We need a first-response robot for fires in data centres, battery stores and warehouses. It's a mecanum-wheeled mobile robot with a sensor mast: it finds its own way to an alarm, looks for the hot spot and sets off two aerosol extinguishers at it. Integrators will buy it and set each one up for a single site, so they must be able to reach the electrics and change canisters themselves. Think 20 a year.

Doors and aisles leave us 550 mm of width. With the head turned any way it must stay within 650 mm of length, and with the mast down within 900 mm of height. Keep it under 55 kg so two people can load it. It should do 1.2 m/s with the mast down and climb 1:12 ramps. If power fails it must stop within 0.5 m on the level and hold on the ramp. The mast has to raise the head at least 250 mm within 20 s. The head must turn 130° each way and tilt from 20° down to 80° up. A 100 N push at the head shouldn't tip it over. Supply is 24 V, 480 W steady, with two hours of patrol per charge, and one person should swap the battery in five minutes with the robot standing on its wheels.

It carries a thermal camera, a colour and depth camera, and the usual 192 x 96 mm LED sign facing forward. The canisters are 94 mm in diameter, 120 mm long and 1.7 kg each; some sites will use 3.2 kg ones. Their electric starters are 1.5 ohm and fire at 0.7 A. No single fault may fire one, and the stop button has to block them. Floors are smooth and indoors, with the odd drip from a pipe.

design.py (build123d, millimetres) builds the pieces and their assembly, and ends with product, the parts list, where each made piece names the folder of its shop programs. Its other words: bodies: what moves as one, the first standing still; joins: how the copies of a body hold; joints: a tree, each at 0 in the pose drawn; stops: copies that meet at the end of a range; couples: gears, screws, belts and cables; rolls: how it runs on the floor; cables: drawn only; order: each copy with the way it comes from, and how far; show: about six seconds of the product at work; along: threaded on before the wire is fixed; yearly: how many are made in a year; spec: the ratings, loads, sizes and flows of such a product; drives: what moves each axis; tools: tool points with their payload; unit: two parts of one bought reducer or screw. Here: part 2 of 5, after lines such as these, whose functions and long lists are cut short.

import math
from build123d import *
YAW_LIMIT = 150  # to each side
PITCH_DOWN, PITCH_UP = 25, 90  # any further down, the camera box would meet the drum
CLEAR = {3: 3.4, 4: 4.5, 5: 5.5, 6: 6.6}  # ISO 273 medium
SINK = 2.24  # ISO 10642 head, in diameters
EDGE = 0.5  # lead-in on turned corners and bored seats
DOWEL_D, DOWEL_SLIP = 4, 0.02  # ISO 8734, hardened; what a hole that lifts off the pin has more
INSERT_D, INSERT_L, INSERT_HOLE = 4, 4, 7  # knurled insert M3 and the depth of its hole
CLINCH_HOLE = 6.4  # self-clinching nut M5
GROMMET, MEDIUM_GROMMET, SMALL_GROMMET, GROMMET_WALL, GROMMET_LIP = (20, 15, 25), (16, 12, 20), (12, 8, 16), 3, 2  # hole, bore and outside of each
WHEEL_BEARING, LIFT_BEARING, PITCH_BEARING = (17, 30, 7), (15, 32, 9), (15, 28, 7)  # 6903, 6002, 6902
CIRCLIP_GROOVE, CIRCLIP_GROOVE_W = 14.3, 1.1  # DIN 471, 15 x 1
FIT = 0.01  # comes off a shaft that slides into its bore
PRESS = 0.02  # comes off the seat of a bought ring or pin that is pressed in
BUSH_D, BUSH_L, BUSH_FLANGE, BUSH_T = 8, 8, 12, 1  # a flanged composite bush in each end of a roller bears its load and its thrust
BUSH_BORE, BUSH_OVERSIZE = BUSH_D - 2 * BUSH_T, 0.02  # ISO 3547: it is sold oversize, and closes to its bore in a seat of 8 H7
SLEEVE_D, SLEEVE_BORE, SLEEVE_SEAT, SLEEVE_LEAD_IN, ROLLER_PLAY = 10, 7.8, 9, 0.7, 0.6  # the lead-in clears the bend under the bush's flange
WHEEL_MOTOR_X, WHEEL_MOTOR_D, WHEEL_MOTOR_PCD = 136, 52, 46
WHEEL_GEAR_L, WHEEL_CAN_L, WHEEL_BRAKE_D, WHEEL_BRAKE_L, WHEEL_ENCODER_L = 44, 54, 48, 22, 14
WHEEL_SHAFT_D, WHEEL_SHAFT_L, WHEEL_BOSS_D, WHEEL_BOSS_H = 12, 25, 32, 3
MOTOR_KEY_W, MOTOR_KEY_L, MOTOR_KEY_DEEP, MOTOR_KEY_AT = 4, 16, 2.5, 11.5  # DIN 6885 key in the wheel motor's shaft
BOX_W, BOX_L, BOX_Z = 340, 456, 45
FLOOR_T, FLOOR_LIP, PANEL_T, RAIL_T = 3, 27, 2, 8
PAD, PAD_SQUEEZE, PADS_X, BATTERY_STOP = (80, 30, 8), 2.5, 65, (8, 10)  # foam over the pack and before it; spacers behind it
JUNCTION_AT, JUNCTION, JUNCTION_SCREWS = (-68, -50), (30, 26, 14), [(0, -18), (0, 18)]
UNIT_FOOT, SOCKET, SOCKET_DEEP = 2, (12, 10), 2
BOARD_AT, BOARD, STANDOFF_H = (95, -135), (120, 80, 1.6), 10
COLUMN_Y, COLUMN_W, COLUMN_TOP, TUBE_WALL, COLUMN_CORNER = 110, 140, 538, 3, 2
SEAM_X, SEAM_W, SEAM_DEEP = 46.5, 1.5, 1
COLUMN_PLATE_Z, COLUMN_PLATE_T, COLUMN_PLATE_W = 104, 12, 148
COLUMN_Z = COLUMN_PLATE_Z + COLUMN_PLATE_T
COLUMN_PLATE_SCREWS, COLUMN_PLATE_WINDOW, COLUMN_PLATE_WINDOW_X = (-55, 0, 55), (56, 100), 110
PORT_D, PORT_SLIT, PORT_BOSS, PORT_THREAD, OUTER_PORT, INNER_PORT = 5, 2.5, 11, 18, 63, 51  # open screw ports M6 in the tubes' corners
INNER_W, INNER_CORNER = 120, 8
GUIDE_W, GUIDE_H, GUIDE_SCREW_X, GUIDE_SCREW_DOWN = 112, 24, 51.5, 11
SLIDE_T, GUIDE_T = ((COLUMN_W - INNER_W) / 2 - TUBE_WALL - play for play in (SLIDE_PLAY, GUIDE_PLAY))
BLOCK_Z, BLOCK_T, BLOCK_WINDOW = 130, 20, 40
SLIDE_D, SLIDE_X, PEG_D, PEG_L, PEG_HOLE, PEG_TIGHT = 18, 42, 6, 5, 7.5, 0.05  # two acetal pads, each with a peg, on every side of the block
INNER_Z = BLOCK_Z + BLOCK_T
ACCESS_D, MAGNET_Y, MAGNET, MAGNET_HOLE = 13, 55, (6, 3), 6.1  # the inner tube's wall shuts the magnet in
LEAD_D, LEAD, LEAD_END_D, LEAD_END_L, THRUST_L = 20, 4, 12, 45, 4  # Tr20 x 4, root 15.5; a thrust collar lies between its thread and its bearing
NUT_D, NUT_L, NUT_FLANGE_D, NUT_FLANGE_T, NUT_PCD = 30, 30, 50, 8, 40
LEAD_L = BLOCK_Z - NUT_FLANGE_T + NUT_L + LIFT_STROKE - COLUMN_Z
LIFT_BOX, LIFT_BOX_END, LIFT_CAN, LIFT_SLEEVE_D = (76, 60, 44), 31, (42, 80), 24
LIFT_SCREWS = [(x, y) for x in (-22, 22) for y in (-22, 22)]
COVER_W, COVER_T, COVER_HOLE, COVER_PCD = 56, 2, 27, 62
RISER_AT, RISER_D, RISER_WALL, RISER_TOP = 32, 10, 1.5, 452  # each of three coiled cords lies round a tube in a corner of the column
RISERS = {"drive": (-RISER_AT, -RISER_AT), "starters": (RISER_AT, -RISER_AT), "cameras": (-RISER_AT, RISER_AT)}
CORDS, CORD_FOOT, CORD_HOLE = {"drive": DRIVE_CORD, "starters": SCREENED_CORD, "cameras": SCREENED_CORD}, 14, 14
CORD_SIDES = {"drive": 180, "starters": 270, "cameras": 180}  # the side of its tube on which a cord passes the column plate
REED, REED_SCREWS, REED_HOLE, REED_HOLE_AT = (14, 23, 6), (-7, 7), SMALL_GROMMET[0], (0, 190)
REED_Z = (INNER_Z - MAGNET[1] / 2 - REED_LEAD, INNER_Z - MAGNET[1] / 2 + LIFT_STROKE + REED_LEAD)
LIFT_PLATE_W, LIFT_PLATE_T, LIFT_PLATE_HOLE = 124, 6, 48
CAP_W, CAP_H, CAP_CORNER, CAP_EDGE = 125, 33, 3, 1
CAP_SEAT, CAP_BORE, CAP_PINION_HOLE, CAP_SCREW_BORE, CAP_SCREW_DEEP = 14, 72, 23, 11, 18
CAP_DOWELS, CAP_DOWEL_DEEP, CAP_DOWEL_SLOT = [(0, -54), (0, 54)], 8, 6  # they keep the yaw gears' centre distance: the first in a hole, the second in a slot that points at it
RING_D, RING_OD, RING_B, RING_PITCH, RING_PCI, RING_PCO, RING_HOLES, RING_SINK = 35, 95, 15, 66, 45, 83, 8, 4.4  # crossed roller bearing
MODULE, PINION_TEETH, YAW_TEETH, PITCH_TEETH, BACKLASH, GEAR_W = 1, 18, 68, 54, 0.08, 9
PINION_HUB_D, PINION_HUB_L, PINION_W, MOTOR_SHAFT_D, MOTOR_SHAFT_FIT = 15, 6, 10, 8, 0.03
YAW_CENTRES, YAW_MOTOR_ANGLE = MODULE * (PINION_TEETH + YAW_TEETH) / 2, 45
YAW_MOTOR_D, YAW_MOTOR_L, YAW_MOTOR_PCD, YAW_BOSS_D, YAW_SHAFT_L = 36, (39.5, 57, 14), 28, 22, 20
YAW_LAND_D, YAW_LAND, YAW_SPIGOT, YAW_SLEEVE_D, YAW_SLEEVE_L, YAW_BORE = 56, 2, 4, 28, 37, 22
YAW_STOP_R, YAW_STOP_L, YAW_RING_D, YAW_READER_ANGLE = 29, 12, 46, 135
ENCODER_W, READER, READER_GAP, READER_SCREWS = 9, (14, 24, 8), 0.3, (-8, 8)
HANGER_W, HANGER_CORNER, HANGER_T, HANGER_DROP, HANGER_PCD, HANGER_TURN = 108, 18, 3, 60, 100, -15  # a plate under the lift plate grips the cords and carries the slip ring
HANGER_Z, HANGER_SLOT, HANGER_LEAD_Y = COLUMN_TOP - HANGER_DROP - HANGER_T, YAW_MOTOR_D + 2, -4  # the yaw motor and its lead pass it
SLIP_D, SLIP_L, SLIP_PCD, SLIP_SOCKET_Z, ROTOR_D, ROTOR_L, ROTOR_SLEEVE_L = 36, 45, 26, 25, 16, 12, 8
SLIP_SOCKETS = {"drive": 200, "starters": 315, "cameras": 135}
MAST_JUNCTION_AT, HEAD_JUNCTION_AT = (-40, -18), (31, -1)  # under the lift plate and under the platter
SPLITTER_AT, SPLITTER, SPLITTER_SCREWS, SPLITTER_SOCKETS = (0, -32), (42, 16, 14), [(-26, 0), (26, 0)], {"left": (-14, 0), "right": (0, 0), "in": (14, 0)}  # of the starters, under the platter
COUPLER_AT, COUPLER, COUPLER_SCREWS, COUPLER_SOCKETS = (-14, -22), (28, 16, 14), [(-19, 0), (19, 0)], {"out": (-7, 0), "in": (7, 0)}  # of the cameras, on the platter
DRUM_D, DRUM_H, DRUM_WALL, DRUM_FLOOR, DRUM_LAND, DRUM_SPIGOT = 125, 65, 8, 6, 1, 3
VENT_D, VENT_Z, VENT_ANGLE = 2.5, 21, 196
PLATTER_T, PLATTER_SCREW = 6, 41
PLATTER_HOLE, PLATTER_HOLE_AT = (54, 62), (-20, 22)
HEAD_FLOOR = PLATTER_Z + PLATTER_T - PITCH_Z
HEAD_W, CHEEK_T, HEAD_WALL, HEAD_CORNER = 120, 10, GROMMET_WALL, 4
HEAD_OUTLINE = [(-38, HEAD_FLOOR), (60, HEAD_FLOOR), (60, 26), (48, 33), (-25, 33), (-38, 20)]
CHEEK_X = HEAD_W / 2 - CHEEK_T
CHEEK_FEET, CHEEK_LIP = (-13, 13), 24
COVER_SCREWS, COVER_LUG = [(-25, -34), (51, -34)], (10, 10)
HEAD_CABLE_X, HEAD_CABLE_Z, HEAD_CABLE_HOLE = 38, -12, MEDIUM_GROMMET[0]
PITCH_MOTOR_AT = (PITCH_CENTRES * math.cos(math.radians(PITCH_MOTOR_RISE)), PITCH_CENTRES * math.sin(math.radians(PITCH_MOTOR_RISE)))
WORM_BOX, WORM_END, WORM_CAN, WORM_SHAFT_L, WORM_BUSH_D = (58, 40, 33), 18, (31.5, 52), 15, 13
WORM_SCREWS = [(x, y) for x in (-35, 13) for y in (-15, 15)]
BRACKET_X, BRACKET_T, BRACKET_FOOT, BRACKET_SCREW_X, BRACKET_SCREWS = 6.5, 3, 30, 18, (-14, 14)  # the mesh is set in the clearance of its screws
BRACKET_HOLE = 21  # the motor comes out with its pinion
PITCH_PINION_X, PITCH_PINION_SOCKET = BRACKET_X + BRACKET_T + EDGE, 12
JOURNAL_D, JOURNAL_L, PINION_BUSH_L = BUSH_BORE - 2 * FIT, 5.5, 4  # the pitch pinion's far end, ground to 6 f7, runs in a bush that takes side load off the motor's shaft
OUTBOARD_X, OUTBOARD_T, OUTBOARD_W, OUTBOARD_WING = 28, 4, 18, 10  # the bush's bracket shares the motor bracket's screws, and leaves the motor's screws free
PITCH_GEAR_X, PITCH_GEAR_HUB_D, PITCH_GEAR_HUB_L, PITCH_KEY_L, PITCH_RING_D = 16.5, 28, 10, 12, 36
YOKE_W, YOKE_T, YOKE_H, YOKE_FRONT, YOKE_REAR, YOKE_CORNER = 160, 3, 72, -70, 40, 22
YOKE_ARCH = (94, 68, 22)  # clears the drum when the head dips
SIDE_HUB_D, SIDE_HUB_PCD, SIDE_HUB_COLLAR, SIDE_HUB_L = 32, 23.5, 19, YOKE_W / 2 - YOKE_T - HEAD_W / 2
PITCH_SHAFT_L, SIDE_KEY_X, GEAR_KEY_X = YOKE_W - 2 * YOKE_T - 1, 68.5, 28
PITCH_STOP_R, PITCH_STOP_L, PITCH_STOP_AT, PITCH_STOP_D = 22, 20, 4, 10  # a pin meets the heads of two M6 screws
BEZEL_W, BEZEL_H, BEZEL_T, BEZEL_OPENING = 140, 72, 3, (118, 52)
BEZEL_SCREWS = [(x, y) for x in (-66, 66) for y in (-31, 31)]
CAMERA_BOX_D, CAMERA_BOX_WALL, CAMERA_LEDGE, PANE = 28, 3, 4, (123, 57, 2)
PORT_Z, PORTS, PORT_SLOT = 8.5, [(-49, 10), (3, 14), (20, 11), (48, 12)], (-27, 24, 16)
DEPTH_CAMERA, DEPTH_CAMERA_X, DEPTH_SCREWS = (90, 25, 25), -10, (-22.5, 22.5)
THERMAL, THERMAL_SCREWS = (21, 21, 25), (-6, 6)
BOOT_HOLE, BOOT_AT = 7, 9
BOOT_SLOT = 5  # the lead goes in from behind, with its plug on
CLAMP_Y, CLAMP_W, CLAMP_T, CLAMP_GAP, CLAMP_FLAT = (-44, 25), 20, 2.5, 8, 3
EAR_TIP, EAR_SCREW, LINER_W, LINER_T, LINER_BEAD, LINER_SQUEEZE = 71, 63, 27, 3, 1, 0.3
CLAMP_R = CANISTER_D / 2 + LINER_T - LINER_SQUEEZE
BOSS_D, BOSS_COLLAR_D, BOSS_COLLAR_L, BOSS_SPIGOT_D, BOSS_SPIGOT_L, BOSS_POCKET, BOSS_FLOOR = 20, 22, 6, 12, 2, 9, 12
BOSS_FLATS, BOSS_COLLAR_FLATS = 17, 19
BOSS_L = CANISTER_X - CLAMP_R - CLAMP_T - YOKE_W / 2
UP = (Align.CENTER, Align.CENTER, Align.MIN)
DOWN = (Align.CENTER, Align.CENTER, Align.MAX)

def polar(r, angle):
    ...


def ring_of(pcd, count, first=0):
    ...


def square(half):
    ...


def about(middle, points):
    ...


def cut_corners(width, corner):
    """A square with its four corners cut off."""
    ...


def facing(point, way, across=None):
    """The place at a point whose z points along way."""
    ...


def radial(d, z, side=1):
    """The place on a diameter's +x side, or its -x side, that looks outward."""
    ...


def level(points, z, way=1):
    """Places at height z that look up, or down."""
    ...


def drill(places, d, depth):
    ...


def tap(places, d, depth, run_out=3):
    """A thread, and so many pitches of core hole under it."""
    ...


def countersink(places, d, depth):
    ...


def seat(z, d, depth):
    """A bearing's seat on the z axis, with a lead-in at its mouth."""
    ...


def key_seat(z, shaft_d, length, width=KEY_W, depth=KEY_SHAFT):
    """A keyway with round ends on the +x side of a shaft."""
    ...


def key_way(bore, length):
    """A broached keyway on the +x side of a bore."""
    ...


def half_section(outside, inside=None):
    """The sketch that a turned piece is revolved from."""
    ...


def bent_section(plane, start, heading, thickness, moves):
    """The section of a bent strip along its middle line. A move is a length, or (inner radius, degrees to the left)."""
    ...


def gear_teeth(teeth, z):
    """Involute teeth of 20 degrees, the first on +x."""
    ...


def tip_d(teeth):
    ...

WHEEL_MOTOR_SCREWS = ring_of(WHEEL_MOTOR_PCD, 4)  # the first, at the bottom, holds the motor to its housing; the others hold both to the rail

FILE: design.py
# ================================================================ lift
COLUMN_PLATE_L, COLUMN_PLATE_THREAD = BOX_W - 2 * RAIL_T, 14
COLUMN_PLATE_EDGE_SCREWS = [facing((s * COLUMN_PLATE_L / 2, y, COLUMN_PLATE_T / 2), (s, 0, 0)) for s in (-1, 1) for y in COLUMN_PLATE_SCREWS]
REED_LEAD_HOLE = [facing((REED_HOLE_AT[0], COLUMN_W / 2, REED_HOLE_AT[1] - COLUMN_Z), (0, 1, 0))]
NUT_SCREWS, BEARING_COVER_SCREWS = ring_of(NUT_PCD, 4), ring_of(COVER_PCD, 4)
CORD_FEET = {name: about(at, [polar(CORD_FOOT, CORD_SIDES[name])])[0] for name, at in RISERS.items()}
SLIDE_PADS = [Rot(0, 0, a) * facing((x, INNER_W / 2, BLOCK_T / 2), (0, 1, 0)) for a in (0, 90, 180, 270) for x in (-SLIDE_X, SLIDE_X)]
SLIDE_PAD_OUT = [-PEG_L, (PEG_D + PEG_TIGHT, 0), (SLIDE_D, SLIDE_T)]
THRUST_OUT, THRUST_IN = [0, (LEAD_D, THRUST_L)], [0, (LIFT_BEARING[0] + DOWEL_SLIP, THRUST_L)]
GUIDE_SCREWS = [(x, GUIDE_H - GUIDE_SCREW_DOWN) for x in (-GUIDE_SCREW_X, GUIDE_SCREW_X)]


def make_column_plate():
    with BuildPart() as plate:
        with BuildSketch():
            Rectangle(COLUMN_PLATE_L, COLUMN_PLATE_W)
            with GridLocations(2 * COLUMN_PLATE_WINDOW_X, 0, 2, 1):
                RectangleRounded(*COLUMN_PLATE_WINDOW, 12, mode=Mode.SUBTRACT)
        extrude(amount=COLUMN_PLATE_T)
        seat(COLUMN_PLATE_T, *LIFT_BEARING[1:])
        drill(level([(0, 0)], COLUMN_PLATE_T), COVER_HOLE, COLUMN_PLATE_T)
        tap(level(LIFT_SCREWS, COLUMN_PLATE_T), 5, COLUMN_PLATE_T, 0)
        tap(level(BEARING_COVER_SCREWS, COLUMN_PLATE_T), 4, COLUMN_PLATE_T, 0)
        drill(level(square(INNER_PORT), COLUMN_PLATE_T), ACCESS_D, COLUMN_PLATE_T)  # reach the inner tube's screws
        drill(level(RISERS.values(), COLUMN_PLATE_T), RISER_D + 0.2, COLUMN_PLATE_T)
        drill(level(CORD_FEET.values(), COLUMN_PLATE_T), CORD_HOLE, COLUMN_PLATE_T)
        countersink(level(square(OUTER_PORT), 0, -1), 6, COLUMN_PLATE_T)
        tap(COLUMN_PLATE_EDGE_SCREWS, 5, COLUMN_PLATE_THREAD)
    return plate.part


def open_ports(at):
    """Bores a tube's four screw ports, and slits each toward the middle."""
    with PolarLocations(math.hypot(at, at), 4, 45):
        Circle(PORT_D / 2, mode=Mode.SUBTRACT)
        Rectangle(PORT_BOSS, PORT_SLIT, align=(Align.MAX, Align.CENTER), mode=Mode.SUBTRACT)


def outer_tube_section():
    with BuildSketch() as section:
        RectangleRounded(COLUMN_W, COLUMN_W, COLUMN_CORNER)
        Rectangle(COLUMN_W - 2 * TUBE_WALL, COLUMN_W - 2 * TUBE_WALL, mode=Mode.SUBTRACT)
        with Locations(*square(OUTER_PORT)):
            RectangleRounded(PORT_BOSS, PORT_BOSS, 3)
        open_ports(OUTER_PORT)
        with PolarLocations(COLUMN_W / 2, 4):
            with Locations((0, -SEAM_X), (0, SEAM_X)):
                Rectangle(2 * SEAM_DEEP, SEAM_W, mode=Mode.SUBTRACT)
    return section.sketch


def outer_tube_screws():
    """Countersunk screws of the guide strips, then those of the two reed switches in the rear wall."""
    height = COLUMN_TOP - COLUMN_Z
    guides = [Rot(0, 0, a) * facing((x, COLUMN_W / 2, height - GUIDE_H + z), (0, 1, 0)) for a in (0, 90, 180, 270) for x, z in GUIDE_SCREWS]
    return guides, [facing((0, COLUMN_W / 2, z + up - COLUMN_Z), (0, 1, 0)) for z in REED_Z for up in REED_SCREWS]


def make_outer_tube():
    guides, reeds = outer_tube_screws()
    with BuildPart() as tube:
        extrude(outer_tube_section(), COLUMN_TOP - COLUMN_Z)
        tap(level(square(OUTER_PORT), 0, -1), 6, PORT_THREAD, 0)
        countersink(guides + reeds, 3, TUBE_WALL)
        drill(REED_LEAD_HOLE, REED_HOLE, TUBE_WALL)
    return tube.part


def inner_tube_section():
    with BuildSketch() as section:
        Polygon(*cut_corners(INNER_W, INNER_CORNER), align=None)
        Polygon(*cut_corners(INNER_W - 2 * TUBE_WALL, INNER_CORNER), align=None, mode=Mode.SUBTRACT)
        with Locations(*square(INNER_PORT)):
            Circle(PORT_BOSS / 2)
        open_ports(INNER_PORT)
    return section.sketch


def make_inner_tube():
    with BuildPart() as tube:
        extrude(inner_tube_section(), COLUMN_TOP - INNER_Z)
        tap(level(square(INNER_PORT), 0, -1) + level(square(INNER_PORT), COLUMN_TOP - INNER_Z), 6, PORT_THREAD, 0)
    return tube.part


def make_cable_tube():
    with BuildPart() as tube:
        Cylinder(RISER_D / 2, RISER_TOP - COLUMN_PLATE_Z, align=UP)
        Hole(RISER_D / 2 - RISER_WALL)
    return tube.part


def slide_block_outline():
    with BuildSketch() as outline:
        Polygon(*cut_corners(INNER_W, INNER_CORNER), align=None)
    return outline.sketch


def make_slide_block():
    """The coiled cords pass its windows."""
    with BuildPart() as block:
        extrude(slide_block_outline(), BLOCK_T)
        drill(level(square(RISER_AT), BLOCK_T), BLOCK_WINDOW, BLOCK_T)
        chamfer(block.edges().filter_by(GeomType.CIRCLE), CAP_EDGE)
        drill(level([(0, 0)], BLOCK_T), NUT_D + 0.4, BLOCK_T)
        drill(level(NUT_SCREWS, BLOCK_T), CLEAR[5], BLOCK_T)
        drill(level(square(INNER_PORT), BLOCK_T), CLEAR[6], BLOCK_T)
        drill(level([(0, MAGNET_Y)], BLOCK_T), MAGNET_HOLE, MAGNET[1])
        drill(SLIDE_PADS, PEG_D, PEG_HOLE)
    return block.part


def make_slide_pad():
    with BuildPart() as pad:
        revolve(half_section(SLIDE_PAD_OUT), Axis.Z)
    return pad.part


def make_thrust_collar():
    with BuildPart() as collar:
        revolve(half_section(THRUST_OUT, THRUST_IN), Axis.Z)
    return collar.part


def make_guide_strip():
    with BuildPart() as strip:
        with BuildSketch():
            Rectangle(GUIDE_W, GUIDE_H, align=(Align.CENTER, Align.MIN))
        extrude(amount=GUIDE_T)
        chamfer(strip.edges().group_by(Axis.Z)[-1], EDGE)
        drill(level(GUIDE_SCREWS, GUIDE_T), INSERT_D, GUIDE_T)
    return strip.part


def make_bearing_cover():
    with BuildPart() as cover:
        with BuildSketch():
            RectangleRounded(COVER_W, COVER_W, 6, rotation=45)
            Circle(COVER_HOLE / 2, mode=Mode.SUBTRACT)
        extrude(amount=COVER_T)
        drill(level(BEARING_COVER_SCREWS, COVER_T), CLEAR[4], COVER_T)
    return cover.part


# ================================================================ yaw
YAW_MOTOR_AT = polar(YAW_CENTRES, YAW_MOTOR_ANGLE)
YAW_MOTOR_SCREWS = ring_of(YAW_MOTOR_PCD, 4, 0)
YAW_PIN_AT = polar(YAW_STOP_R, 90)
YAW_STOPS = [polar(YAW_STOP_R, 90 + s * (YAW_LIMIT + 2 * math.degrees(math.asin(DOWEL_D / 2 / YAW_STOP_R)))) for s in (-1, 1)]
YAW_READER_R = YAW_RING_D / 2 + READER_GAP + READER[0] / 2
YAW_READER_SCREWS = [tuple(Vector(YAW_READER_R, y).rotate(Axis.Z, YAW_READER_ANGLE))[:2] for y in READER_SCREWS]
LIFT_PLATE_THREADS = YAW_READER_SCREWS + about(MAST_JUNCTION_AT, JUNCTION_SCREWS)
HANGER_SCREWS, SLIP_SCREWS, HANGER_LEAD_AT = ring_of(HANGER_PCD, 4, HANGER_TURN), ring_of(SLIP_PCD, 3, 90), (YAW_MOTOR_AT[0], HANGER_LEAD_Y)
VENT = [Rot(0, 0, VENT_ANGLE) * radial(DRUM_D, VENT_Z)[0]]
CAP_RING_SCREWS, CAP_THREAD = ring_of(RING_PCO, RING_HOLES, 22.5), 11
GEAR_RING_SCREWS, DRUM_RING_SCREWS = ring_of(RING_PCI, 4, 45), ring_of(RING_PCI, 4, 0)
YAW_GEAR_FACE = -YAW_LAND - GEAR_W
YAW_GEAR_OUT = [-YAW_SLEEVE_L, (YAW_SLEEVE_D - FIT, YAW_GEAR_FACE), (tip_d(YAW_TEETH), -YAW_LAND), (YAW_LAND_D, 0), (RING_D - FIT, YAW_SPIGOT)]
YAW_GEAR_IN = [-YAW_SLEEVE_L, (YAW_BORE, YAW_SPIGOT)]
PINION_OUT = [0, (PINION_HUB_D, PINION_HUB_L), (tip_d(PINION_TEETH), PINION_HUB_L + PINION_W)]
PINION_IN = [0, (MOTOR_SHAFT_D, PINION_HUB_L + PINION_W)]
DRUM_OUT = [-DRUM_LAND - DRUM_SPIGOT, (RING_D - FIT, -DRUM_LAND), (YAW_LAND_D, 0), (DRUM_D, DRUM_H)]
DRUM_IN = [-DRUM_LAND - DRUM_SPIGOT, (YAW_BORE, DRUM_FLOOR), (DRUM_D - 2 * DRUM_WALL, DRUM_H)]
PLATTER_THREAD = 8
PLATTER_CHEEK_SCREWS = [(s * (CHEEK_X + CHEEK_T / 2), y) for s in (-1, 1) for y in CHEEK_FEET]
PLATTER_BRACKET_SCREWS = [(BRACKET_SCREW_X, PITCH_MOTOR_AT[0] + y) for y in BRACKET_SCREWS]
PLATTER_UNIT_SCREWS = about(HEAD_JUNCTION_AT, JUNCTION_SCREWS) + about(SPLITTER_AT, SPLITTER_SCREWS) + about(COUPLER_AT, COUPLER_SCREWS)


def make_lift_plate():
    with BuildPart() as plate:
        with BuildSketch():
            RectangleRounded(LIFT_PLATE_W, LIFT_PLATE_W, CAP_CORNER)
            Circle(LIFT_PLATE_HOLE / 2, mode=Mode.SUBTRACT)
        extrude(amount=LIFT_PLATE_T)
        drill(level([YAW_MOTOR_AT], LIFT_PLATE_T), YAW_BOSS_D + 0.1, LIFT_PLATE_T)
        drill(level(square(INNER_PORT), LIFT_PLATE_T), CLEAR[6], LIFT_PLATE_T)
        drill(level(YAW_STOPS + CAP_DOWELS, LIFT_PLATE_T), DOWEL_D - PRESS, LIFT_PLATE_T)
        countersink(level(about(YAW_MOTOR_AT, YAW_MOTOR_SCREWS), LIFT_PLATE_T), 3, LIFT_PLATE_T)
        countersink(level(HANGER_SCREWS, LIFT_PLATE_T), 4, LIFT_PLATE_T)
        tap(level(LIFT_PLATE_THREADS, LIFT_PLATE_T), 3, LIFT_PLATE_T, 0)
    return plate.part


def make_cord_hanger():
    with BuildPart() as plate:
        with BuildSketch():
            Polygon(*cut_corners(HANGER_W, HANGER_CORNER), align=None)
            with PolarLocations(YAW_CENTRES, 1, YAW_MOTOR_ANGLE):
                Circle(HANGER_SLOT / 2, mode=Mode.SUBTRACT)
                Rectangle(HANGER_SLOT, HANGER_SLOT, align=(Align.MIN, Align.CENTER), mode=Mode.SUBTRACT)
        extrude(amount=HANGER_T)
        drill(level(RISERS.values(), HANGER_T), CORD_HOLE, HANGER_T)
        drill(level([HANGER_LEAD_AT], HANGER_T), SMALL_GROMMET[0], HANGER_T)
        drill(level(HANGER_SCREWS, HANGER_T), CLEAR[4], HANGER_T)
        drill(level(SLIP_SCREWS, HANGER_T), CLEAR[3], HANGER_T)
    return plate.part


def make_cap():
    with BuildPart() as cap:
        with BuildSketch():
            RectangleRounded(CAP_W, CAP_W, CAP_CORNER)
        extrude(amount=CAP_H)
        chamfer(cap.edges().group_by(Axis.Z)[-1], CAP_EDGE)
        seat(CAP_H, RING_OD, CAP_SEAT)
        drill(level([(0, 0)], CAP_H), CAP_BORE, CAP_H)
        drill(level([YAW_MOTOR_AT], 0, -1), CAP_PINION_HOLE, CAP_H - CAP_SEAT - 1)
        drill(level(square(INNER_PORT), CAP_H), CAP_SCREW_BORE, CAP_SCREW_DEEP)
        drill(level(square(INNER_PORT), CAP_H), CLEAR[6], CAP_H)
        tap(level(CAP_RING_SCREWS, CAP_H - CAP_SEAT), 4, CAP_THREAD)
        drill(level(CAP_DOWELS[:1], 0, -1), DOWEL_D - 0.2, CAP_DOWEL_DEEP + 1)
        drill(level(CAP_DOWELS[:1], 0, -1), DOWEL_D + DOWEL_SLIP, CAP_DOWEL_DEEP)
        with BuildSketch():
            with Locations(CAP_DOWELS[1]):
                SlotOverall(CAP_DOWEL_SLOT, DOWEL_D + DOWEL_SLIP, rotation=90)
        extrude(amount=CAP_DOWEL_DEEP, mode=Mode.SUBTRACT)
    return cap.part


def cut_teeth(teeth, z, width):
    """Takes the gaps between the teeth out of a turned blank."""
    add(gear_gaps(teeth, z, width), mode=Mode.SUBTRACT)


def gear_gaps(teeth, z, width):
    with BuildPart() as gaps:
        with Locations((0, 0, z)):
            Cylinder(tip_d(teeth) / 2 + 1, width, align=UP)
        extrude(gear_teeth(teeth, z), width, dir=(0, 0, 1), mode=Mode.SUBTRACT)
    return gaps.part


def make_yaw_gear():
    with BuildPart() as gear:
        revolve(half_section(YAW_GEAR_OUT, YAW_GEAR_IN), Axis.Z)
        drill(level(GEAR_RING_SCREWS, 0), CLEAR[4], -YAW_GEAR_FACE)
        drill(level([YAW_PIN_AT], 0), DOWEL_D - PRESS, -YAW_GEAR_FACE)
        cut_teeth(YAW_TEETH, YAW_GEAR_FACE, GEAR_W)
    return gear.part


def make_pinion():
    with BuildPart() as pinion:
        revolve(half_section(PINION_OUT, PINION_IN), Axis.Z)
        tap(radial(PINION_HUB_D, PINION_HUB_L / 2), 3, PINION_HUB_D / 2, 0)
        cut_teeth(PINION_TEETH, PINION_HUB_L, PINION_W)
    return pinion.part


def make_drum():
    with BuildPart() as drum:
        revolve(half_section(DRUM_OUT, DRUM_IN), Axis.Z)
        drill(level(DRUM_RING_SCREWS, DRUM_FLOOR), CLEAR[4], DRUM_FLOOR + DRUM_LAND)
        drill(VENT, VENT_D, DRUM_WALL + 1)
        tap(level(square(PLATTER_SCREW), DRUM_H), 3, PLATTER_THREAD)
    return drum.part


def make_platter():
    with BuildPart() as platter:
        Cylinder(DRUM_D / 2, PLATTER_T, align=UP)
        with BuildSketch():  # the pitch motor and the cables pass here
            with Locations(PLATTER_HOLE_AT):
                RectangleRounded(*PLATTER_HOLE, 16)
            Circle(DRUM_D / 2 - DRUM_WALL, mode=Mode.INTERSECT)
        extrude(amount=PLATTER_T, mode=Mode.SUBTRACT)
        countersink(level(square(PLATTER_SCREW), PLATTER_T), 3, PLATTER_T)
        countersink(level(PLATTER_CHEEK_SCREWS, 0, -1), 4, PLATTER_T)
        tap(level(PLATTER_BRACKET_SCREWS, PLATTER_T), 4, PLATTER_T, 0)
        tap(level(PLATTER_UNIT_SCREWS, PLATTER_T), 3, PLATTER_T, 0)
    return platter.part


# ================================================================ pitch
CHEEK_THREAD, CHEEK_FOOT_THREAD = 6, 12
CHEEK_FOOT_SCREWS = [facing((y, HEAD_FLOOR, CHEEK_T / 2), (0, -1, 0)) for y in CHEEK_FEET]

HEAD_CABLE_HOLES = [facing((s * HEAD_CABLE_X, HEAD_OUTLINE[1][0], HEAD_CABLE_Z), (0, 1, 0)) for s in (-1, 1)]
PITCH_READER_Y = PITCH_RING_D / 2 + READER_GAP + READER[0] / 2
PITCH_READER_SCREWS = [(PITCH_READER_Y, z) for z in READER_SCREWS]
STOP_LEAD = math.degrees(math.asin((PITCH_STOP_D + DOWEL_D) / 2 / PITCH_STOP_R))
PITCH_STOPS = [polar(PITCH_STOP_R, -90 + PITCH_DOWN + STOP_LEAD), polar(PITCH_STOP_R, -90 - PITCH_UP - STOP_LEAD)]
PITCH_SHAFT_OUT = [-PITCH_SHAFT_L / 2, (PITCH_BEARING[0] - FIT, PITCH_SHAFT_L / 2)]
PITCH_KEYS = (-SIDE_KEY_X, GEAR_KEY_X, SIDE_KEY_X)
PITCH_GEAR_L = GEAR_W + PITCH_GEAR_HUB_L
PITCH_GEAR_OUT, PITCH_GEAR_IN = [0, (tip_d(PITCH_TEETH), GEAR_W), (PITCH_GEAR_HUB_D, PITCH_GEAR_L)], [0, (PITCH_BEARING[0], PITCH_GEAR_L)]
PITCH_GEAR_SCREW = GEAR_W + PITCH_GEAR_HUB_L / 2
SIDE_HUB_OUT, SIDE_HUB_IN = [0, (SIDE_HUB_COLLAR, EDGE), (SIDE_HUB_D, SIDE_HUB_L)], [0, (PITCH_BEARING[0], SIDE_HUB_L)]
SIDE_HUB_SCREWS, SIDE_HUB_THREAD = ring_of(SIDE_HUB_PCD, 4, 45), 9
BRACKET_H = PITCH_MOTOR_AT[1] + WORM_END - HEAD_FLOOR
BRACKET_MOVES = [BRACKET_H - 2 * BRACKET_T, (BRACKET_T, 90), BRACKET_FOOT - 2 * BRACKET_T]
PITCH_PINION_OUT = PINION_OUT + [(JOURNAL_D, PINION_HUB_L + PINION_W + JOURNAL_L)]
OUTBOARD_AXIS = PITCH_MOTOR_AT[1] - HEAD_FLOOR - BRACKET_T
OUTBOARD_H, OUTBOARD_FOOT = OUTBOARD_AXIS + OUTBOARD_W / 2, OUTBOARD_X + OUTBOARD_T - BRACKET_SCREW_X + OUTBOARD_WING / 2
OUTBOARD_MOVES = [OUTBOARD_H - 2 * OUTBOARD_T, (OUTBOARD_T, -90), OUTBOARD_FOOT - 2 * OUTBOARD_T]
OUTBOARD_SEAT, OUTBOARD_SCREWS = facing((0, 0, OUTBOARD_AXIS), (-1, 0, 0)), [(BRACKET_SCREW_X - OUTBOARD_X, y) for y in BRACKET_SCREWS]
YOKE_ARM = YOKE_REAR - YOKE_FRONT - 2 * YOKE_T
YOKE_MOVES = [YOKE_ARM, (YOKE_T, 90), YOKE_W - 4 * YOKE_T, (YOKE_T, 90), YOKE_ARM]
YOKE_ARCH_CORNERS = [(s * YOKE_ARCH[top] / 2, top * YOKE_ARCH[2] - YOKE_H / 2) for s, top in ((-1, 0), (1, 0), (1, 1), (-1, 1))]
YOKE_CLINCH_HOLES = [facing((s * YOKE_W / 2, y, 0), (s, 0, 0)) for s in (-1, 1) for y in CLAMP_Y]
YOKE_THREADS = [facing((x, YOKE_FRONT, z), (0, -1, 0)) for x, z in BEZEL_SCREWS]
THERMAL_X = PORTS[-1][0]
CAMERA_SCREWS = [(DEPTH_CAMERA_X + x, PORT_Z) for x in DEPTH_SCREWS] + [(THERMAL_X, PORT_Z + z) for z in THERMAL_SCREWS]
BOSS_OUT = [0, (BOSS_COLLAR_D, BOSS_COLLAR_L), (BOSS_D, BOSS_L), (BOSS_SPIGOT_D, BOSS_L + BOSS_SPIGOT_L)]
CLAMP_SWING = CLAMP_R + 2 * CLAMP_T  # from the canister's axis to the middle of an ear's bend
CLAMP_ANGLE = math.degrees(math.acos((CLAMP_GAP / 2 + 2 * CLAMP_T) / math.hypot(CLAMP_SWING, CLAMP_FLAT)) - math.atan(CLAMP_FLAT / CLAMP_SWING))
EAR_L = EAR_TIP - polar(CLAMP_SWING, CLAMP_ANGLE)[1] - polar(CLAMP_FLAT, CLAMP_ANGLE)[0]
CLAMP_MOVES = [EAR_L, (CLAMP_T, CLAMP_ANGLE), CLAMP_FLAT, (CLAMP_R, -2 * CLAMP_ANGLE), CLAMP_FLAT, (CLAMP_T, CLAMP_ANGLE), EAR_L]
EAR_CORNER, EAR_SCREWS = 8, [facing((-CLAMP_GAP / 2 - CLAMP_T, y, 0), (-1, 0, 0)) for y in (-EAR_SCREW, EAR_SCREW)]


def cheek_outline(side):
    """Drawn from outside, the outer face up: x is the head's y times side."""
    with BuildSketch() as outline:
        Polygon(*[(side * y, z) for y, z in HEAD_OUTLINE][::side], align=None)
        fillet(outline.vertices(), HEAD_CORNER)
    return outline.sketch


def cheek(side):
    with BuildPart() as plate:
        extrude(cheek_outline(side), CHEEK_T, dir=(0, 0, 1))
        chamfer(plate.edges().group_by(Axis.Z)[-1], CAP_EDGE)
        seat(CHEEK_T, PITCH_BEARING[1] - PRESS, PITCH_BEARING[2])
        drill(level([(0, 0)], CHEEK_T), CHEEK_LIP, CHEEK_T)
        drill(level([(side * y, z) for y, z in COVER_SCREWS], CHEEK_T), CLEAR[3], CHEEK_T)
        tap(CHEEK_FOOT_SCREWS, 4, CHEEK_FOOT_THREAD)
        if side > 0:
            tap(level(PITCH_STOPS, CHEEK_T), 6, CHEEK_T, 0)
        else:
            tap(level([(-y, z) for y, z in PITCH_READER_SCREWS], 0, -1), 3, CHEEK_THREAD)
    return plate.part


def make_cheek_right():
    return cheek(1)


def make_cheek_left():
    return cheek(-1)


def make_head_cover():
    front, rear = HEAD_OUTLINE[0][0], HEAD_OUTLINE[1][0]
    with BuildPart() as cover:
        with BuildSketch(Plane.YZ) as section:
            skin = Polygon(*HEAD_OUTLINE, align=None)
            fillet(section.vertices().filter_by_position(Axis.Y, 0, 100), HEAD_CORNER)
            add(offset(skin, -HEAD_WALL, mode=Mode.PRIVATE), mode=Mode.SUBTRACT)
            with Locations(((front + rear) / 2, HEAD_FLOOR)):
                Rectangle(rear - front - 2 * HEAD_WALL, 4 * HEAD_WALL, mode=Mode.SUBTRACT)
        extrude(amount=CHEEK_X, both=True)
        for (y, z), wall in zip(COVER_SCREWS, (front + 1, rear - 1)):
            reach = y - math.copysign(COVER_LUG[1] / 2, wall)
            with Locations(*[(s * (CHEEK_X - COVER_LUG[0] / 2), (reach + wall) / 2, z) for s in (-1, 1)]):
                Box(COVER_LUG[0], abs(wall - reach), COVER_LUG[1])
        drill([facing((s * CHEEK_X, y, z), (s, 0, 0)) for s in (-1, 1) for y, z in COVER_SCREWS], INSERT_D, INSERT_HOLE)
        drill(HEAD_CABLE_HOLES, HEAD_CABLE_HOLE, HEAD_WALL)
    return cover.part


def make_motor_bracket():
    """The motor's face lies on x = 0, its shaft over y = 0."""
    shaft = facing((0, 0, BRACKET_H - WORM_END), (-1, 0, 0), (0, 0, 1))
    with BuildPart() as bracket:
        extrude(bent_section(Plane.XZ, (BRACKET_T / 2, BRACKET_H), -90, BRACKET_T, BRACKET_MOVES), WORM_BOX[1] / 2, both=True)
        fillet(bracket.edges().filter_by(Axis.X).group_by(Axis.Z)[-1], HEAD_CORNER)
        drill([shaft], BRACKET_HOLE, BRACKET_T)
        drill([shaft * Pos(x, y) for x, y in WORM_SCREWS], CLEAR[4], BRACKET_T)
        drill(level([(BRACKET_SCREW_X - BRACKET_X, y) for y in BRACKET_SCREWS], BRACKET_T), CLEAR[4], BRACKET_T)
    return bracket.part


def make_pitch_pinion():
    with BuildPart() as pinion:
        revolve(half_section(PITCH_PINION_OUT), Axis.Z)
        drill(level([(0, 0)], 0, -1), MOTOR_SHAFT_D - 0.2, PITCH_PINION_SOCKET + 1)
        drill(level([(0, 0)], 0, -1), MOTOR_SHAFT_D, PITCH_PINION_SOCKET)
        Cone(MOTOR_SHAFT_D / 2 + EDGE, MOTOR_SHAFT_D / 2, EDGE, align=UP, mode=Mode.SUBTRACT)
        tap(radial(PINION_HUB_D, PINION_HUB_L / 2), 3, PINION_HUB_D / 2, 0)
        cut_teeth(PINION_TEETH, PINION_HUB_L, PINION_W)
    return pinion.part


def make_pinion_bracket():
    """The bush's flange lies on x = 0, its bore over y = 0."""
    with BuildPart() as bracket:
        extrude(bent_section(Plane.XZ, (OUTBOARD_T / 2, OUTBOARD_H), -90, OUTBOARD_T, OUTBOARD_MOVES), OUTBOARD_W / 2, both=True)
        fillet(bracket.edges().filter_by(Axis.X).group_by(Axis.Z)[-1], HEAD_CORNER)
        with Locations((BRACKET_SCREW_X - OUTBOARD_X, 0, 0)):
            Box(OUTBOARD_WING, WORM_BOX[1], OUTBOARD_T, align=UP)
        drill([OUTBOARD_SEAT], BUSH_D, OUTBOARD_T)
        with Locations(OUTBOARD_SEAT):
            Cone(BUSH_D / 2, BUSH_D / 2 + SLEEVE_LEAD_IN, SLEEVE_LEAD_IN, align=DOWN, mode=Mode.SUBTRACT)
        drill(level(OUTBOARD_SCREWS, OUTBOARD_T), CLEAR[4], OUTBOARD_T)
    return bracket.part


def make_pitch_shaft():
    with BuildPart() as shaft:
        revolve(half_section(PITCH_SHAFT_OUT), Axis.Z)
        for z in PITCH_KEYS:
            key_seat(z, PITCH_BEARING[0], PITCH_KEY_L)
    return shaft.part


def make_pitch_gear():
    with BuildPart() as gear:
        revolve(half_section(PITCH_GEAR_OUT, PITCH_GEAR_IN), Axis.Z)
        key_way(PITCH_BEARING[0], PITCH_GEAR_L)
        tap(radial(PITCH_GEAR_HUB_D, PITCH_GEAR_SCREW), 4, PITCH_GEAR_HUB_D / 2, 0)
        cut_teeth(PITCH_TEETH, 0, GEAR_W)
    return gear.part


def make_pitch_hub():
    with BuildPart() as hub:
        revolve(half_section(SIDE_HUB_OUT, SIDE_HUB_IN), Axis.Z)
        key_way(PITCH_BEARING[0], SIDE_HUB_L)
        tap(level(SIDE_HUB_SCREWS, SIDE_HUB_L), 4, SIDE_HUB_THREAD)
        tap(radial(SIDE_HUB_D, SIDE_KEY_X - HEAD_W / 2), 4, SIDE_HUB_D / 2, 0)
        drill(radial(SIDE_HUB_D, PITCH_STOP_AT, -1), DOWEL_D - PRESS, SIDE_HUB_D / 2)
    return hub.part


def make_yoke():
    with BuildPart() as yoke:
        extrude(bent_section(Plane.XY, ((YOKE_T - YOKE_W) / 2, YOKE_REAR), -90, YOKE_T, YOKE_MOVES), YOKE_H / 2, both=True)
        chamfer(yoke.edges().filter_by(Axis.X).group_by(Axis.Y)[-1], YOKE_CORNER)
        with BuildSketch(Plane.XZ.offset(-YOKE_FRONT)):
            Polygon(*YOKE_ARCH_CORNERS, align=None)
        extrude(amount=-YOKE_T, mode=Mode.SUBTRACT)
        drill([facing((s * YOKE_W / 2, y, z), (s, 0, 0)) for s in (-1, 1) for y, z in SIDE_HUB_SCREWS], CLEAR[4], YOKE_T)
        drill(YOKE_CLINCH_HOLES, CLINCH_HOLE, YOKE_T)
        drill([facing((x, YOKE_FRONT, z), (0, -1, 0)) for x, z in CAMERA_SCREWS], CLEAR[3], YOKE_T)
        tap(YOKE_THREADS, 3, YOKE_T, 0)
    return yoke.part


def make_camera_box():
    """Its open back lies on z = 0; y is up."""
    drum = Pos(0, 0, YOKE_FRONT) * Rot(-PITCH_DOWN, 0, 0) * facing((0, HEAD_FLOOR + 2, 0), (0, 1, 0))
    with BuildPart() as box:
        with BuildSketch():
            RectangleRounded(BEZEL_W, BEZEL_H, 1.5)
        extrude(amount=CAMERA_BOX_D)
        with BuildSketch():
            Rectangle(BEZEL_W - 2 * CAMERA_BOX_WALL, BEZEL_H - 2 * CAMERA_BOX_WALL)
            with Locations(*BEZEL_SCREWS):
                Circle(4.5, mode=Mode.SUBTRACT)
        extrude(amount=CAMERA_BOX_D - CAMERA_LEDGE, mode=Mode.SUBTRACT)
        Box(*BEZEL_OPENING, CAMERA_BOX_D, align=UP, mode=Mode.SUBTRACT)
        with Locations((0, 0, CAMERA_BOX_D)):
            Box(PANE[0] + 0.5, PANE[1] + 0.5, PANE[2], align=DOWN, mode=Mode.SUBTRACT)
        drill(level(BEZEL_SCREWS, CAMERA_BOX_D), CLEAR[3], CAMERA_BOX_D)
        drill([facing((-BEZEL_W / 2, PORT_Z, BOOT_AT), (-1, 0, 0))], BOOT_HOLE, CAMERA_BOX_WALL)
        with Locations((-BEZEL_W / 2, PORT_Z)):
            Box(2 * CAMERA_BOX_WALL, BOOT_SLOT, BOOT_AT, align=UP, mode=Mode.SUBTRACT)
        drill([drum], DRUM_D + 3, DRUM_H)  # clears the drum when the head dips
    return box.part


def make_pane():
    with BuildPart() as pane:
        with BuildSketch():
            RectangleRounded(*PANE[:2], 1)
            for x, d in PORTS:
                with Locations((x, PORT_Z)):
                    Circle(d / 2, mode=Mode.SUBTRACT)
            with Locations((PORT_SLOT[0], PORT_Z)):
                SlotOverall(*PORT_SLOT[1:], mode=Mode.SUBTRACT)
        extrude(amount=PANE[2])
    return pane.part


def make_bezel():
    with BuildPart() as bezel:
        with BuildSketch():
            RectangleRounded(BEZEL_W, BEZEL_H, 1.5)
            Rectangle(*BEZEL_OPENING, mode=Mode.SUBTRACT)
        extrude(amount=BEZEL_T)
        drill(level(BEZEL_SCREWS, BEZEL_T), CLEAR[3], BEZEL_T)
    return bezel.part


def clamp_half(inner):
    """Half a pipe clamp round the z axis, on its -x side; the ears point along y."""
    with BuildPart() as half:
        extrude(bent_section(Plane.XY, (-(CLAMP_GAP + CLAMP_T) / 2, -EAR_TIP), 90, CLAMP_T, CLAMP_MOVES), CLAMP_W / 2, both=True)
        tips = half.edges().filter_by(Axis.X).group_by(Axis.Y)
        fillet(tips[0] + tips[-1], EAR_CORNER)
        drill(EAR_SCREWS, CLEAR[5], CLAMP_T)
        if inner:
            drill(radial(2 * (CLAMP_R + CLAMP_T), 0, -1), BOSS_SPIGOT_D + 0.2, 2 * CLAMP_T)
    return half.part


def make_clamp_inner():
    return clamp_half(True)


def make_clamp_outer():
    return clamp_half(False)


def boss_hexagon(flats):
    with BuildSketch() as hexagon:
        RegularPolygon(flats / 2, 6, major_radius=False)
    return hexagon.sketch


def make_clamp_boss():
    with BuildPart() as boss:
        extrude(boss_hexagon(BOSS_COLLAR_FLATS), BOSS_COLLAR_L)
        extrude(boss_hexagon(BOSS_FLATS), BOSS_L + BOSS_SPIGOT_L)
        revolve(half_section(BOSS_OUT), Axis.Z, mode=Mode.INTERSECT)
        Hole(CLEAR[5] / 2)
        drill(level([(0, 0)], BOSS_L + BOSS_SPIGOT_L), BOSS_POCKET, BOSS_L + BOSS_SPIGOT_L - BOSS_FLOOR)
    return boss.part


# ================================================================ bought: fasteners and bearings
CAP_HEADS = {3: 5.5, 4: 7, 5: 8.5, 6: 10}
HEX_KEYS = {3: 2, 4: 2.5, 5: 3, 6: 4}


def hex_socket(z, across, depth):
    with BuildSketch(Plane.XY.offset(z)) as socket:
        RegularPolygon(across / 2, 6, major_radius=False)
    extrude(socket.sketch, -depth, mode=Mode.SUBTRACT)


def make_cap_screw(d, length):
    with BuildPart() as screw:
        Cylinder(CAP_HEADS[d] / 2, d, align=UP)
        chamfer(screw.edges().group_by(Axis.Z)[-1], d / 10)
        Cylinder(d / 2, length, align=DOWN)
        hex_socket(d, {3: 2.5, 4: 3, 5: 4, 6: 5}[d], 0.55 * d)
    return screw.part


def make_button_screw(d, length):
    with BuildPart() as screw:
        with BuildSketch(Plane.XZ):
            with BuildLine():
                dome = RadiusArc((0.95 * d, 0.08 * d), (0.4 * d, 0.55 * d), -1.1 * d)
                Polyline(dome @ 1, (0, 0.55 * d), (0, -length), (d / 2, -length), (d / 2, 0), (0.95 * d, 0), dome @ 0)
            make_face()
        revolve(axis=Axis.Z)
        hex_socket(0.55 * d, HEX_KEYS[d], 0.35 * d)
    return screw.part


def make_countersunk_screw(d, length):
    with BuildPart() as screw:
        Cone(d / 2, SINK * d / 2, (SINK - 1) * d / 2, align=DOWN)
        Cylinder(d / 2, length, align=DOWN)
        hex_socket(0, HEX_KEYS[d], 0.4 * d)
    return screw.part


def make_set_screw(d, length):
    with BuildPart() as screw:
        Cylinder(d / 2, length, align=DOWN)
        chamfer(screw.edges().group_by(Axis.Z)[0], 0.12 * d)
        hex_socket(0, d / 2, 0.4 * length)
    return screw.part


def make_lock_nut(d):
    flats, body, height = {4: (7, 3.2, 5), 5: (8, 4.7, 6.2)}[d]
    with BuildPart() as nut:
        with BuildSketch():
            RegularPolygon(flats / 2, 6, major_radius=False)
        extrude(amount=body)
        with Locations((0, 0, body)):
            Cone(0.47 * flats, 0.4 * flats, height - body, align=UP)
        Hole(d / 2)
    return nut.part


def make_ring(outside, bore, height, align=UP):
    """Washer, spacer, magnet, dowel or insert."""
    with BuildPart() as ring:
        Cylinder(outside / 2, height, align=align)
        if bore:
            Hole(bore / 2)
    return ring.part


def make_clinch_nut():
    with BuildPart() as nut:
        Cylinder(8.7 / 2, 2, align=UP)
        Cylinder(CLINCH_HOLE / 2, 0.9, align=DOWN)
        Hole(2.5)
    return nut.part


def make_standoff():
    with BuildPart() as standoff:
        Cylinder(3.25, STANDOFF_H, align=UP)
        chamfer(standoff.edges().filter_by(GeomType.CIRCLE), 0.44)
        with BuildSketch():
            RegularPolygon(2.75, 6, major_radius=False, rotation=30)
        extrude(amount=STANDOFF_H, mode=Mode.INTERSECT)
        Cylinder(1.175, 0.75, align=DOWN)
        with Locations((0, 0, -0.75)):
            Cylinder(1.5, 5.25, align=DOWN)
        chamfer(standoff.edges().group_by(Axis.Z)[0], 0.3)
        drill(level([(0, 0)], STANDOFF_H), 3, 6)
    return standoff.part


def make_long_standoff():
    with BuildPart() as standoff:
        with BuildSketch():
            RegularPolygon(3.5, 6, major_radius=False)
        extrude(amount=HANGER_DROP)
        drill(level([(0, 0)], HANGER_DROP) + level([(0, 0)], 0, -1), 4, 10)
    return standoff.part


def make_key(width, length):
    with BuildPart() as key:
        with BuildSketch():
            SlotOverall(length, width)
        extrude(amount=width)
    return key.part


def make_circlip():
    groove, width, lug, gap = CIRCLIP_GROOVE, 2.2, 3.6, 3.3
    with BuildPart() as clip:
        with BuildSketch():
            with Locations((0, 0.2 * width)):
                Circle(groove / 2 + 0.8 * width)
            with Locations((-gap, -groove / 2 - 1), (gap, -groove / 2 - 1)):
                Circle(lug / 2 + 0.3)
                Circle(0.85, mode=Mode.SUBTRACT)
            Circle(groove / 2, mode=Mode.SUBTRACT)
            Rectangle(gap, groove, align=(Align.CENTER, Align.MAX), mode=Mode.SUBTRACT)
        extrude(amount=1)
    return clip.part


def make_battery_pad():
    with BuildPart() as pad:
        Box(*PAD, align=DOWN)
    return pad.part


def make_clamp_liner():
    """A length of channel profile, whose beads stand over both edges of the clamp."""
    with BuildPart() as liner:
        with BuildSketch(Plane.XZ.rotated((0, 0, 180 - CLAMP_ANGLE))) as profile:
            with Locations((CLAMP_R - LINER_T, 0)):
                Rectangle(LINER_T + CLAMP_T + LINER_BEAD, LINER_W, align=(Align.MIN, Align.CENTER))
            with Locations((CLAMP_R, 0)):
                Rectangle(CLAMP_W, CLAMP_W, align=(Align.MIN, Align.CENTER), mode=Mode.SUBTRACT)
            fillet(profile.vertices().group_by(Axis.X)[-1], LINER_T / 2)
        revolve(axis=Axis.Z, revolution_arc=2 * CLAMP_ANGLE)
    return liner.part


def make_flanged_bush(length):
    """The flange seats on z = 0."""
    with BuildPart() as bush:
        Cylinder((BUSH_D + BUSH_OVERSIZE) / 2, length - BUSH_T, align=DOWN)
        Cylinder(BUSH_FLANGE / 2, BUSH_T, align=UP)
        Hole(BUSH_BORE / 2)
    return bush.part


def make_grommet(hole, bore, outside):
    back = -GROMMET_WALL - GROMMET_LIP
    with BuildPart() as grommet:
        revolve(half_section([back, (outside, -GROMMET_WALL), (hole, 0), (outside, GROMMET_LIP)], [back, (bore, GROMMET_LIP)]), Axis.Z)
    return grommet.part


def make_cable_bush(cord):
    """Grips a coiled cord; the cord's pull draws its head on to the plate."""
    with BuildPart() as bush:
        Cylinder(CORD_HOLE / 2 + 1.5, 2, align=UP)
        Cylinder(CORD_HOLE / 2 + 0.15, 8, align=DOWN)
        Hole(cord / 2)
    return bush.part


def make_bearing_ring(size, outer):
    bore, outside, width = size
    parting = bore + (outside - bore) * 0.32
    with BuildPart() as ring:
        Cylinder((outside if outer else parting) / 2, width, align=UP)
        Hole((parting + 0.5 if outer else bore) / 2)
        chamfer(ring.edges().filter_by(GeomType.CIRCLE).group_by(SortBy.RADIUS)[-1 if outer else 0], 0.3)
    return ring.part


def make_yaw_bearing_outer():
    p, h, c = RING_PITCH / 2 + 0.25, 4.2, RING_B / 2
    with BuildPart() as ring:
        with BuildSketch(Plane.XZ):
            Polygon((p, 0), (RING_OD / 2, 0), (RING_OD / 2, RING_B), (p, RING_B), (p, c + h), (p + h, c), (p, c - h), align=None)
        revolve(axis=Axis.Z)
        chamfer(ring.edges().filter_by(GeomType.CIRCLE).group_by(SortBy.RADIUS)[-1], 0.75)
        with Locations(*level(CAP_RING_SCREWS, RING_B)):
            CounterBoreHole(CLEAR[4] / 2, 4, RING_SINK)
    return ring.part


def make_yaw_bearing_inner():
    p, h, c = RING_PITCH / 2, 4.2, RING_B / 2
    with BuildPart() as ring:
        with BuildSketch(Plane.XZ):
            Polygon((RING_D / 2, 0), (p - 0.25, 0), (p - 0.25, c - h), (p, c - h), (p + h, c), (p, c + h), (p - 0.25, c + h), (p - 0.25, RING_B), (RING_D / 2, RING_B), align=None)
        revolve(axis=Axis.Z)
        chamfer(ring.edges().filter_by(GeomType.CIRCLE).group_by(SortBy.RADIUS)[0], 0.75)
        drill(level(GEAR_RING_SCREWS + DRUM_RING_SCREWS, RING_B), 4, RING_B)
    return ring.part


# ================================================================ bought: drives
def planetary_gearbox(d, length, boss_d, boss_h, shaft_d, screws, thread, deep):
    with BuildPart() as box:
        Cylinder(d / 2, length, align=DOWN)
        chamfer(box.edges().filter_by(GeomType.CIRCLE), 0.4)
        Cylinder(boss_d / 2, boss_h, align=UP)
        drill(level(screws, 0), thread, deep)
        drill(level([(0, 0)], boss_h), shaft_d + 0.2, boss_h + deep)
    return box.part


def planetary_motor(d, gear, can, encoder):
    """A can behind a gearbox, and its end cap with the socket on +x."""
    with BuildPart() as motor:
        with Locations((0, 0, -gear)):
            Cylinder(d / 2 - 0.1, can, align=DOWN)
        fillet(motor.edges().group_by(Axis.Z)[0], 1.2)
        with Locations((0, 0, -gear - can)):
            Cylinder(0.42 * d, encoder, align=DOWN)
        with Locations((0.4 * d, 0, -gear - can - encoder / 2)):
            Box(0.18 * d, 14, 9)
    return motor.part


def flatted_shaft(d, inside, length, flat):
    with BuildPart() as shaft:
        with Locations((0, 0, -inside)):
            Cylinder((d - MOTOR_SHAFT_FIT) / 2, inside + length, align=UP)
        chamfer(shaft.edges().group_by(Axis.Z)[-1], 0.4)
        with Locations((d - 1, 0, length)):
            Box(d, d, flat, align=DOWN, mode=Mode.SUBTRACT)
    return shaft.part


def make_wheel_gearbox():
    return planetary_gearbox(WHEEL_MOTOR_D, WHEEL_GEAR_L, WHEEL_BOSS_D, WHEEL_BOSS_H, WHEEL_SHAFT_D, WHEEL_MOTOR_SCREWS, 4, 12)


def make_wheel_motor():
    with BuildPart() as motor:
        with Locations((0, 0, -WHEEL_GEAR_L)):
            Cylinder(WHEEL_MOTOR_D / 2 - 0.1, WHEEL_CAN_L, align=DOWN)
        fillet(motor.edges().group_by(Axis.Z)[0], 1.2)
    return motor.part


def make_wheel_brake():
    """Its springs hold the motor's shaft until its coil has current; the encoder sits behind it."""
    return planetary_motor(WHEEL_BRAKE_D, WHEEL_GEAR_L + WHEEL_CAN_L, WHEEL_BRAKE_L, WHEEL_ENCODER_L)


def make_wheel_motor_shaft():
    with BuildPart() as shaft:
        revolve(half_section([-12, (WHEEL_SHAFT_D - FIT, WHEEL_SHAFT_L)]), Axis.Z)
        key_seat(MOTOR_KEY_AT, WHEEL_SHAFT_D, MOTOR_KEY_L, MOTOR_KEY_W, MOTOR_KEY_DEEP)
    return shaft.part


def make_yaw_gearbox():
    return planetary_gearbox(YAW_MOTOR_D, YAW_MOTOR_L[0], YAW_BOSS_D, 2.5, MOTOR_SHAFT_D, YAW_MOTOR_SCREWS, 3, 7)


def make_yaw_motor():
    return planetary_motor(YAW_MOTOR_D, *YAW_MOTOR_L)


def make_yaw_motor_shaft():
    return flatted_shaft(MOTOR_SHAFT_D, 7, YAW_SHAFT_L, 15)


def make_pitch_gearbox():
    with BuildPart() as box:
        with Locations((WORM_END - WORM_BOX[0] / 2, 0, 0)):
            Box(*WORM_BOX, align=DOWN)
        fillet(box.edges().filter_by(Axis.Z), 3)
        Cylinder(WORM_BUSH_D / 2, 1, align=UP)
        Hole(MOTOR_SHAFT_D / 2 + 0.05)
        drill(level(WORM_SCREWS, 0), 4, 6)
    return box.part


def worm_motor(place, d, length):
    """The can of a worm gear motor, with its socket on the far end."""
    with BuildPart() as motor:
        with Locations(place):
            Cylinder(d / 2, length, align=UP)
        fillet(motor.edges().filter_by(GeomType.CIRCLE).sort_by_distance(place.position)[-1], 1.5)
        with Locations(place * Pos(0, 0, length)):
            Box(14, 14, 7, align=UP)
    return motor.part


def make_pitch_motor():
    return worm_motor(facing((WORM_END - WORM_BOX[0], 0, -WORM_BOX[2] / 2), (-1, 0, 0), (0, 1, 0)), *WORM_CAN)


def make_pitch_motor_shaft():
    return flatted_shaft(MOTOR_SHAFT_D, WORM_BOX[2], WORM_SHAFT_L, 12)


def make_lift_gearbox():
    with BuildPart() as box:
        with Locations((LIFT_BOX[0] / 2 - LIFT_BOX_END, 0, 0)):
            Box(*LIFT_BOX, align=DOWN)
        fillet(box.edges().filter_by(Axis.Z), 5)
        drill(level([(0, 0)], 0), LIFT_SLEEVE_D + 0.2, LIFT_BOX[2] - 4)
        drill(level(LIFT_SCREWS, 0), CLEAR[5], LIFT_BOX[2])
    return box.part


def make_lift_motor():
    return worm_motor(facing((LIFT_BOX[0] - LIFT_BOX_END, 0, -LIFT_BOX[2] / 2 - 1), (1, 0, 0), (0, 1, 0)), *LIFT_CAN)


def make_lift_output():
    """The worm wheel's hollow shaft, with a flat in its bore."""
    with BuildPart() as sleeve:
        with BuildSketch(Plane.XY.offset(-3)):
            Circle(LIFT_SLEEVE_D / 2)
            Circle(LEAD_END_D / 2 + 0.02, mode=Mode.SUBTRACT)
            with Locations((LEAD_END_D / 2 - 1.48, 0)):
                Rectangle(3, LEAD_END_D, align=(Align.MIN, Align.CENTER))
        extrude(amount=7 - LIFT_BOX[2])
    return sleeve.part


def make_lead_screw():
    journal, _, width = LIFT_BEARING
    with BuildPart() as screw:
        revolve(half_section([-LEAD_END_L, (LEAD_END_D, -width - 3), (journal - FIT, THRUST_L), (LEAD_D, LEAD_L)]), Axis.Z)
        with BuildSketch(Plane.XY.offset(-width)):
            Circle(journal)
            Circle(CIRCLIP_GROOVE / 2, mode=Mode.SUBTRACT)
        extrude(amount=-CIRCLIP_GROOVE_W, mode=Mode.SUBTRACT)
        with Locations((LEAD_END_D - 1.5, 0, -width - 4)):
            Box(LEAD_END_D, LEAD_END_D, LEAD_END_L, align=DOWN, mode=Mode.SUBTRACT)
        drill(level([(0, 0)], LEAD_L), 6, 17)
    return screw.part


def make_lead_nut():
    with BuildPart() as nut:
        revolve(half_section([-NUT_FLANGE_T, (NUT_FLANGE_D, 0), (NUT_D, NUT_L - NUT_FLANGE_T)]), Axis.Z)
        Hole(LEAD_D / 2)
        drill(level(NUT_SCREWS, 0), 5, NUT_FLANGE_T)
    return nut.part


def make_encoder_ring(outside, bore):
    with BuildPart() as ring:
        revolve(half_section([0, (outside, ENCODER_W)], [0, (bore, ENCODER_W)]), Axis.Z)
        drill([facing((outside / 2, 0, ENCODER_W / 2), (1, 0, 0))], 3, outside / 2)
    return ring.part


def make_reader():
    with BuildPart() as reader:
        Box(*READER, align=UP)
        fillet(reader.edges().filter_by(Axis.Z), 1.5)
        drill(level([(0, y) for y in READER_SCREWS], READER[2]), CLEAR[3], READER[2])
    return reader.part


def make_slip_ring():
    """The stator, with a socket for each group of ways in its side."""
    with BuildPart() as stator:
        Cylinder(SLIP_D / 2, SLIP_L, align=UP)
        chamfer(stator.edges().filter_by(GeomType.CIRCLE), EDGE)
        drill(level([(0, 0)], SLIP_L), ROTOR_D + 0.1, SLIP_L - 10)
        drill(level(SLIP_SCREWS, 0, -1), 3, 6)
        with Locations(*[Rot(0, 0, a) * facing((SLIP_D / 2, 0, SLIP_SOCKET_Z), (1, 0, 0), (0, 0, 1)) for a in SLIP_SOCKETS.values()]):
            Box(*SOCKET, SOCKET_DEEP, align=DOWN, mode=Mode.SUBTRACT)
    return stator.part


def make_slip_ring_rotor():
    with BuildPart() as rotor:
        revolve(half_section([10, (ROTOR_D, SLIP_L + ROTOR_L)]), Axis.Z)
    return rotor.part


def make_reed_switch():
    with BuildPart() as switch:
        Box(*REED, align=UP)
        fillet(switch.edges().filter_by(Axis.Z), 2)
        drill(level([(0, y) for y in REED_SCREWS], REED[2]), 3, REED[2])
    return switch.part


# ================================================================ bought: electrics
def flanged_unit(size, screws, sockets, fins=0):
    """A case on a foot plate, with sockets or terminals sunk in its top"""
    length, width, height = size
    with BuildPart() as unit:
        Box(length, width, height, align=UP)
        fillet(unit.edges().filter_by(Axis.Z), 2)
        Box(max(length, 2 * max(x for x, _ in screws) + 9), max(width, 2 * max(y for _, y in screws) + 9), UNIT_FOOT, align=UP)
        if fins:
            with Locations((0, 0, height)):
                with GridLocations(6, 0, fins, 1):
                    Box(3.5, 0.5 * width, height / 3, align=DOWN, mode=Mode.SUBTRACT)
        with Locations(*level(screws, UNIT_FOOT)):
            Box(8.5, 8.5, height, align=UP, mode=Mode.SUBTRACT)
        drill(level(screws, UNIT_FOOT), CLEAR[3], UNIT_FOOT)
        with Locations(*level(sockets, height)):
            Box(*SOCKET, SOCKET_DEEP, align=DOWN, mode=Mode.SUBTRACT)
    return unit.part
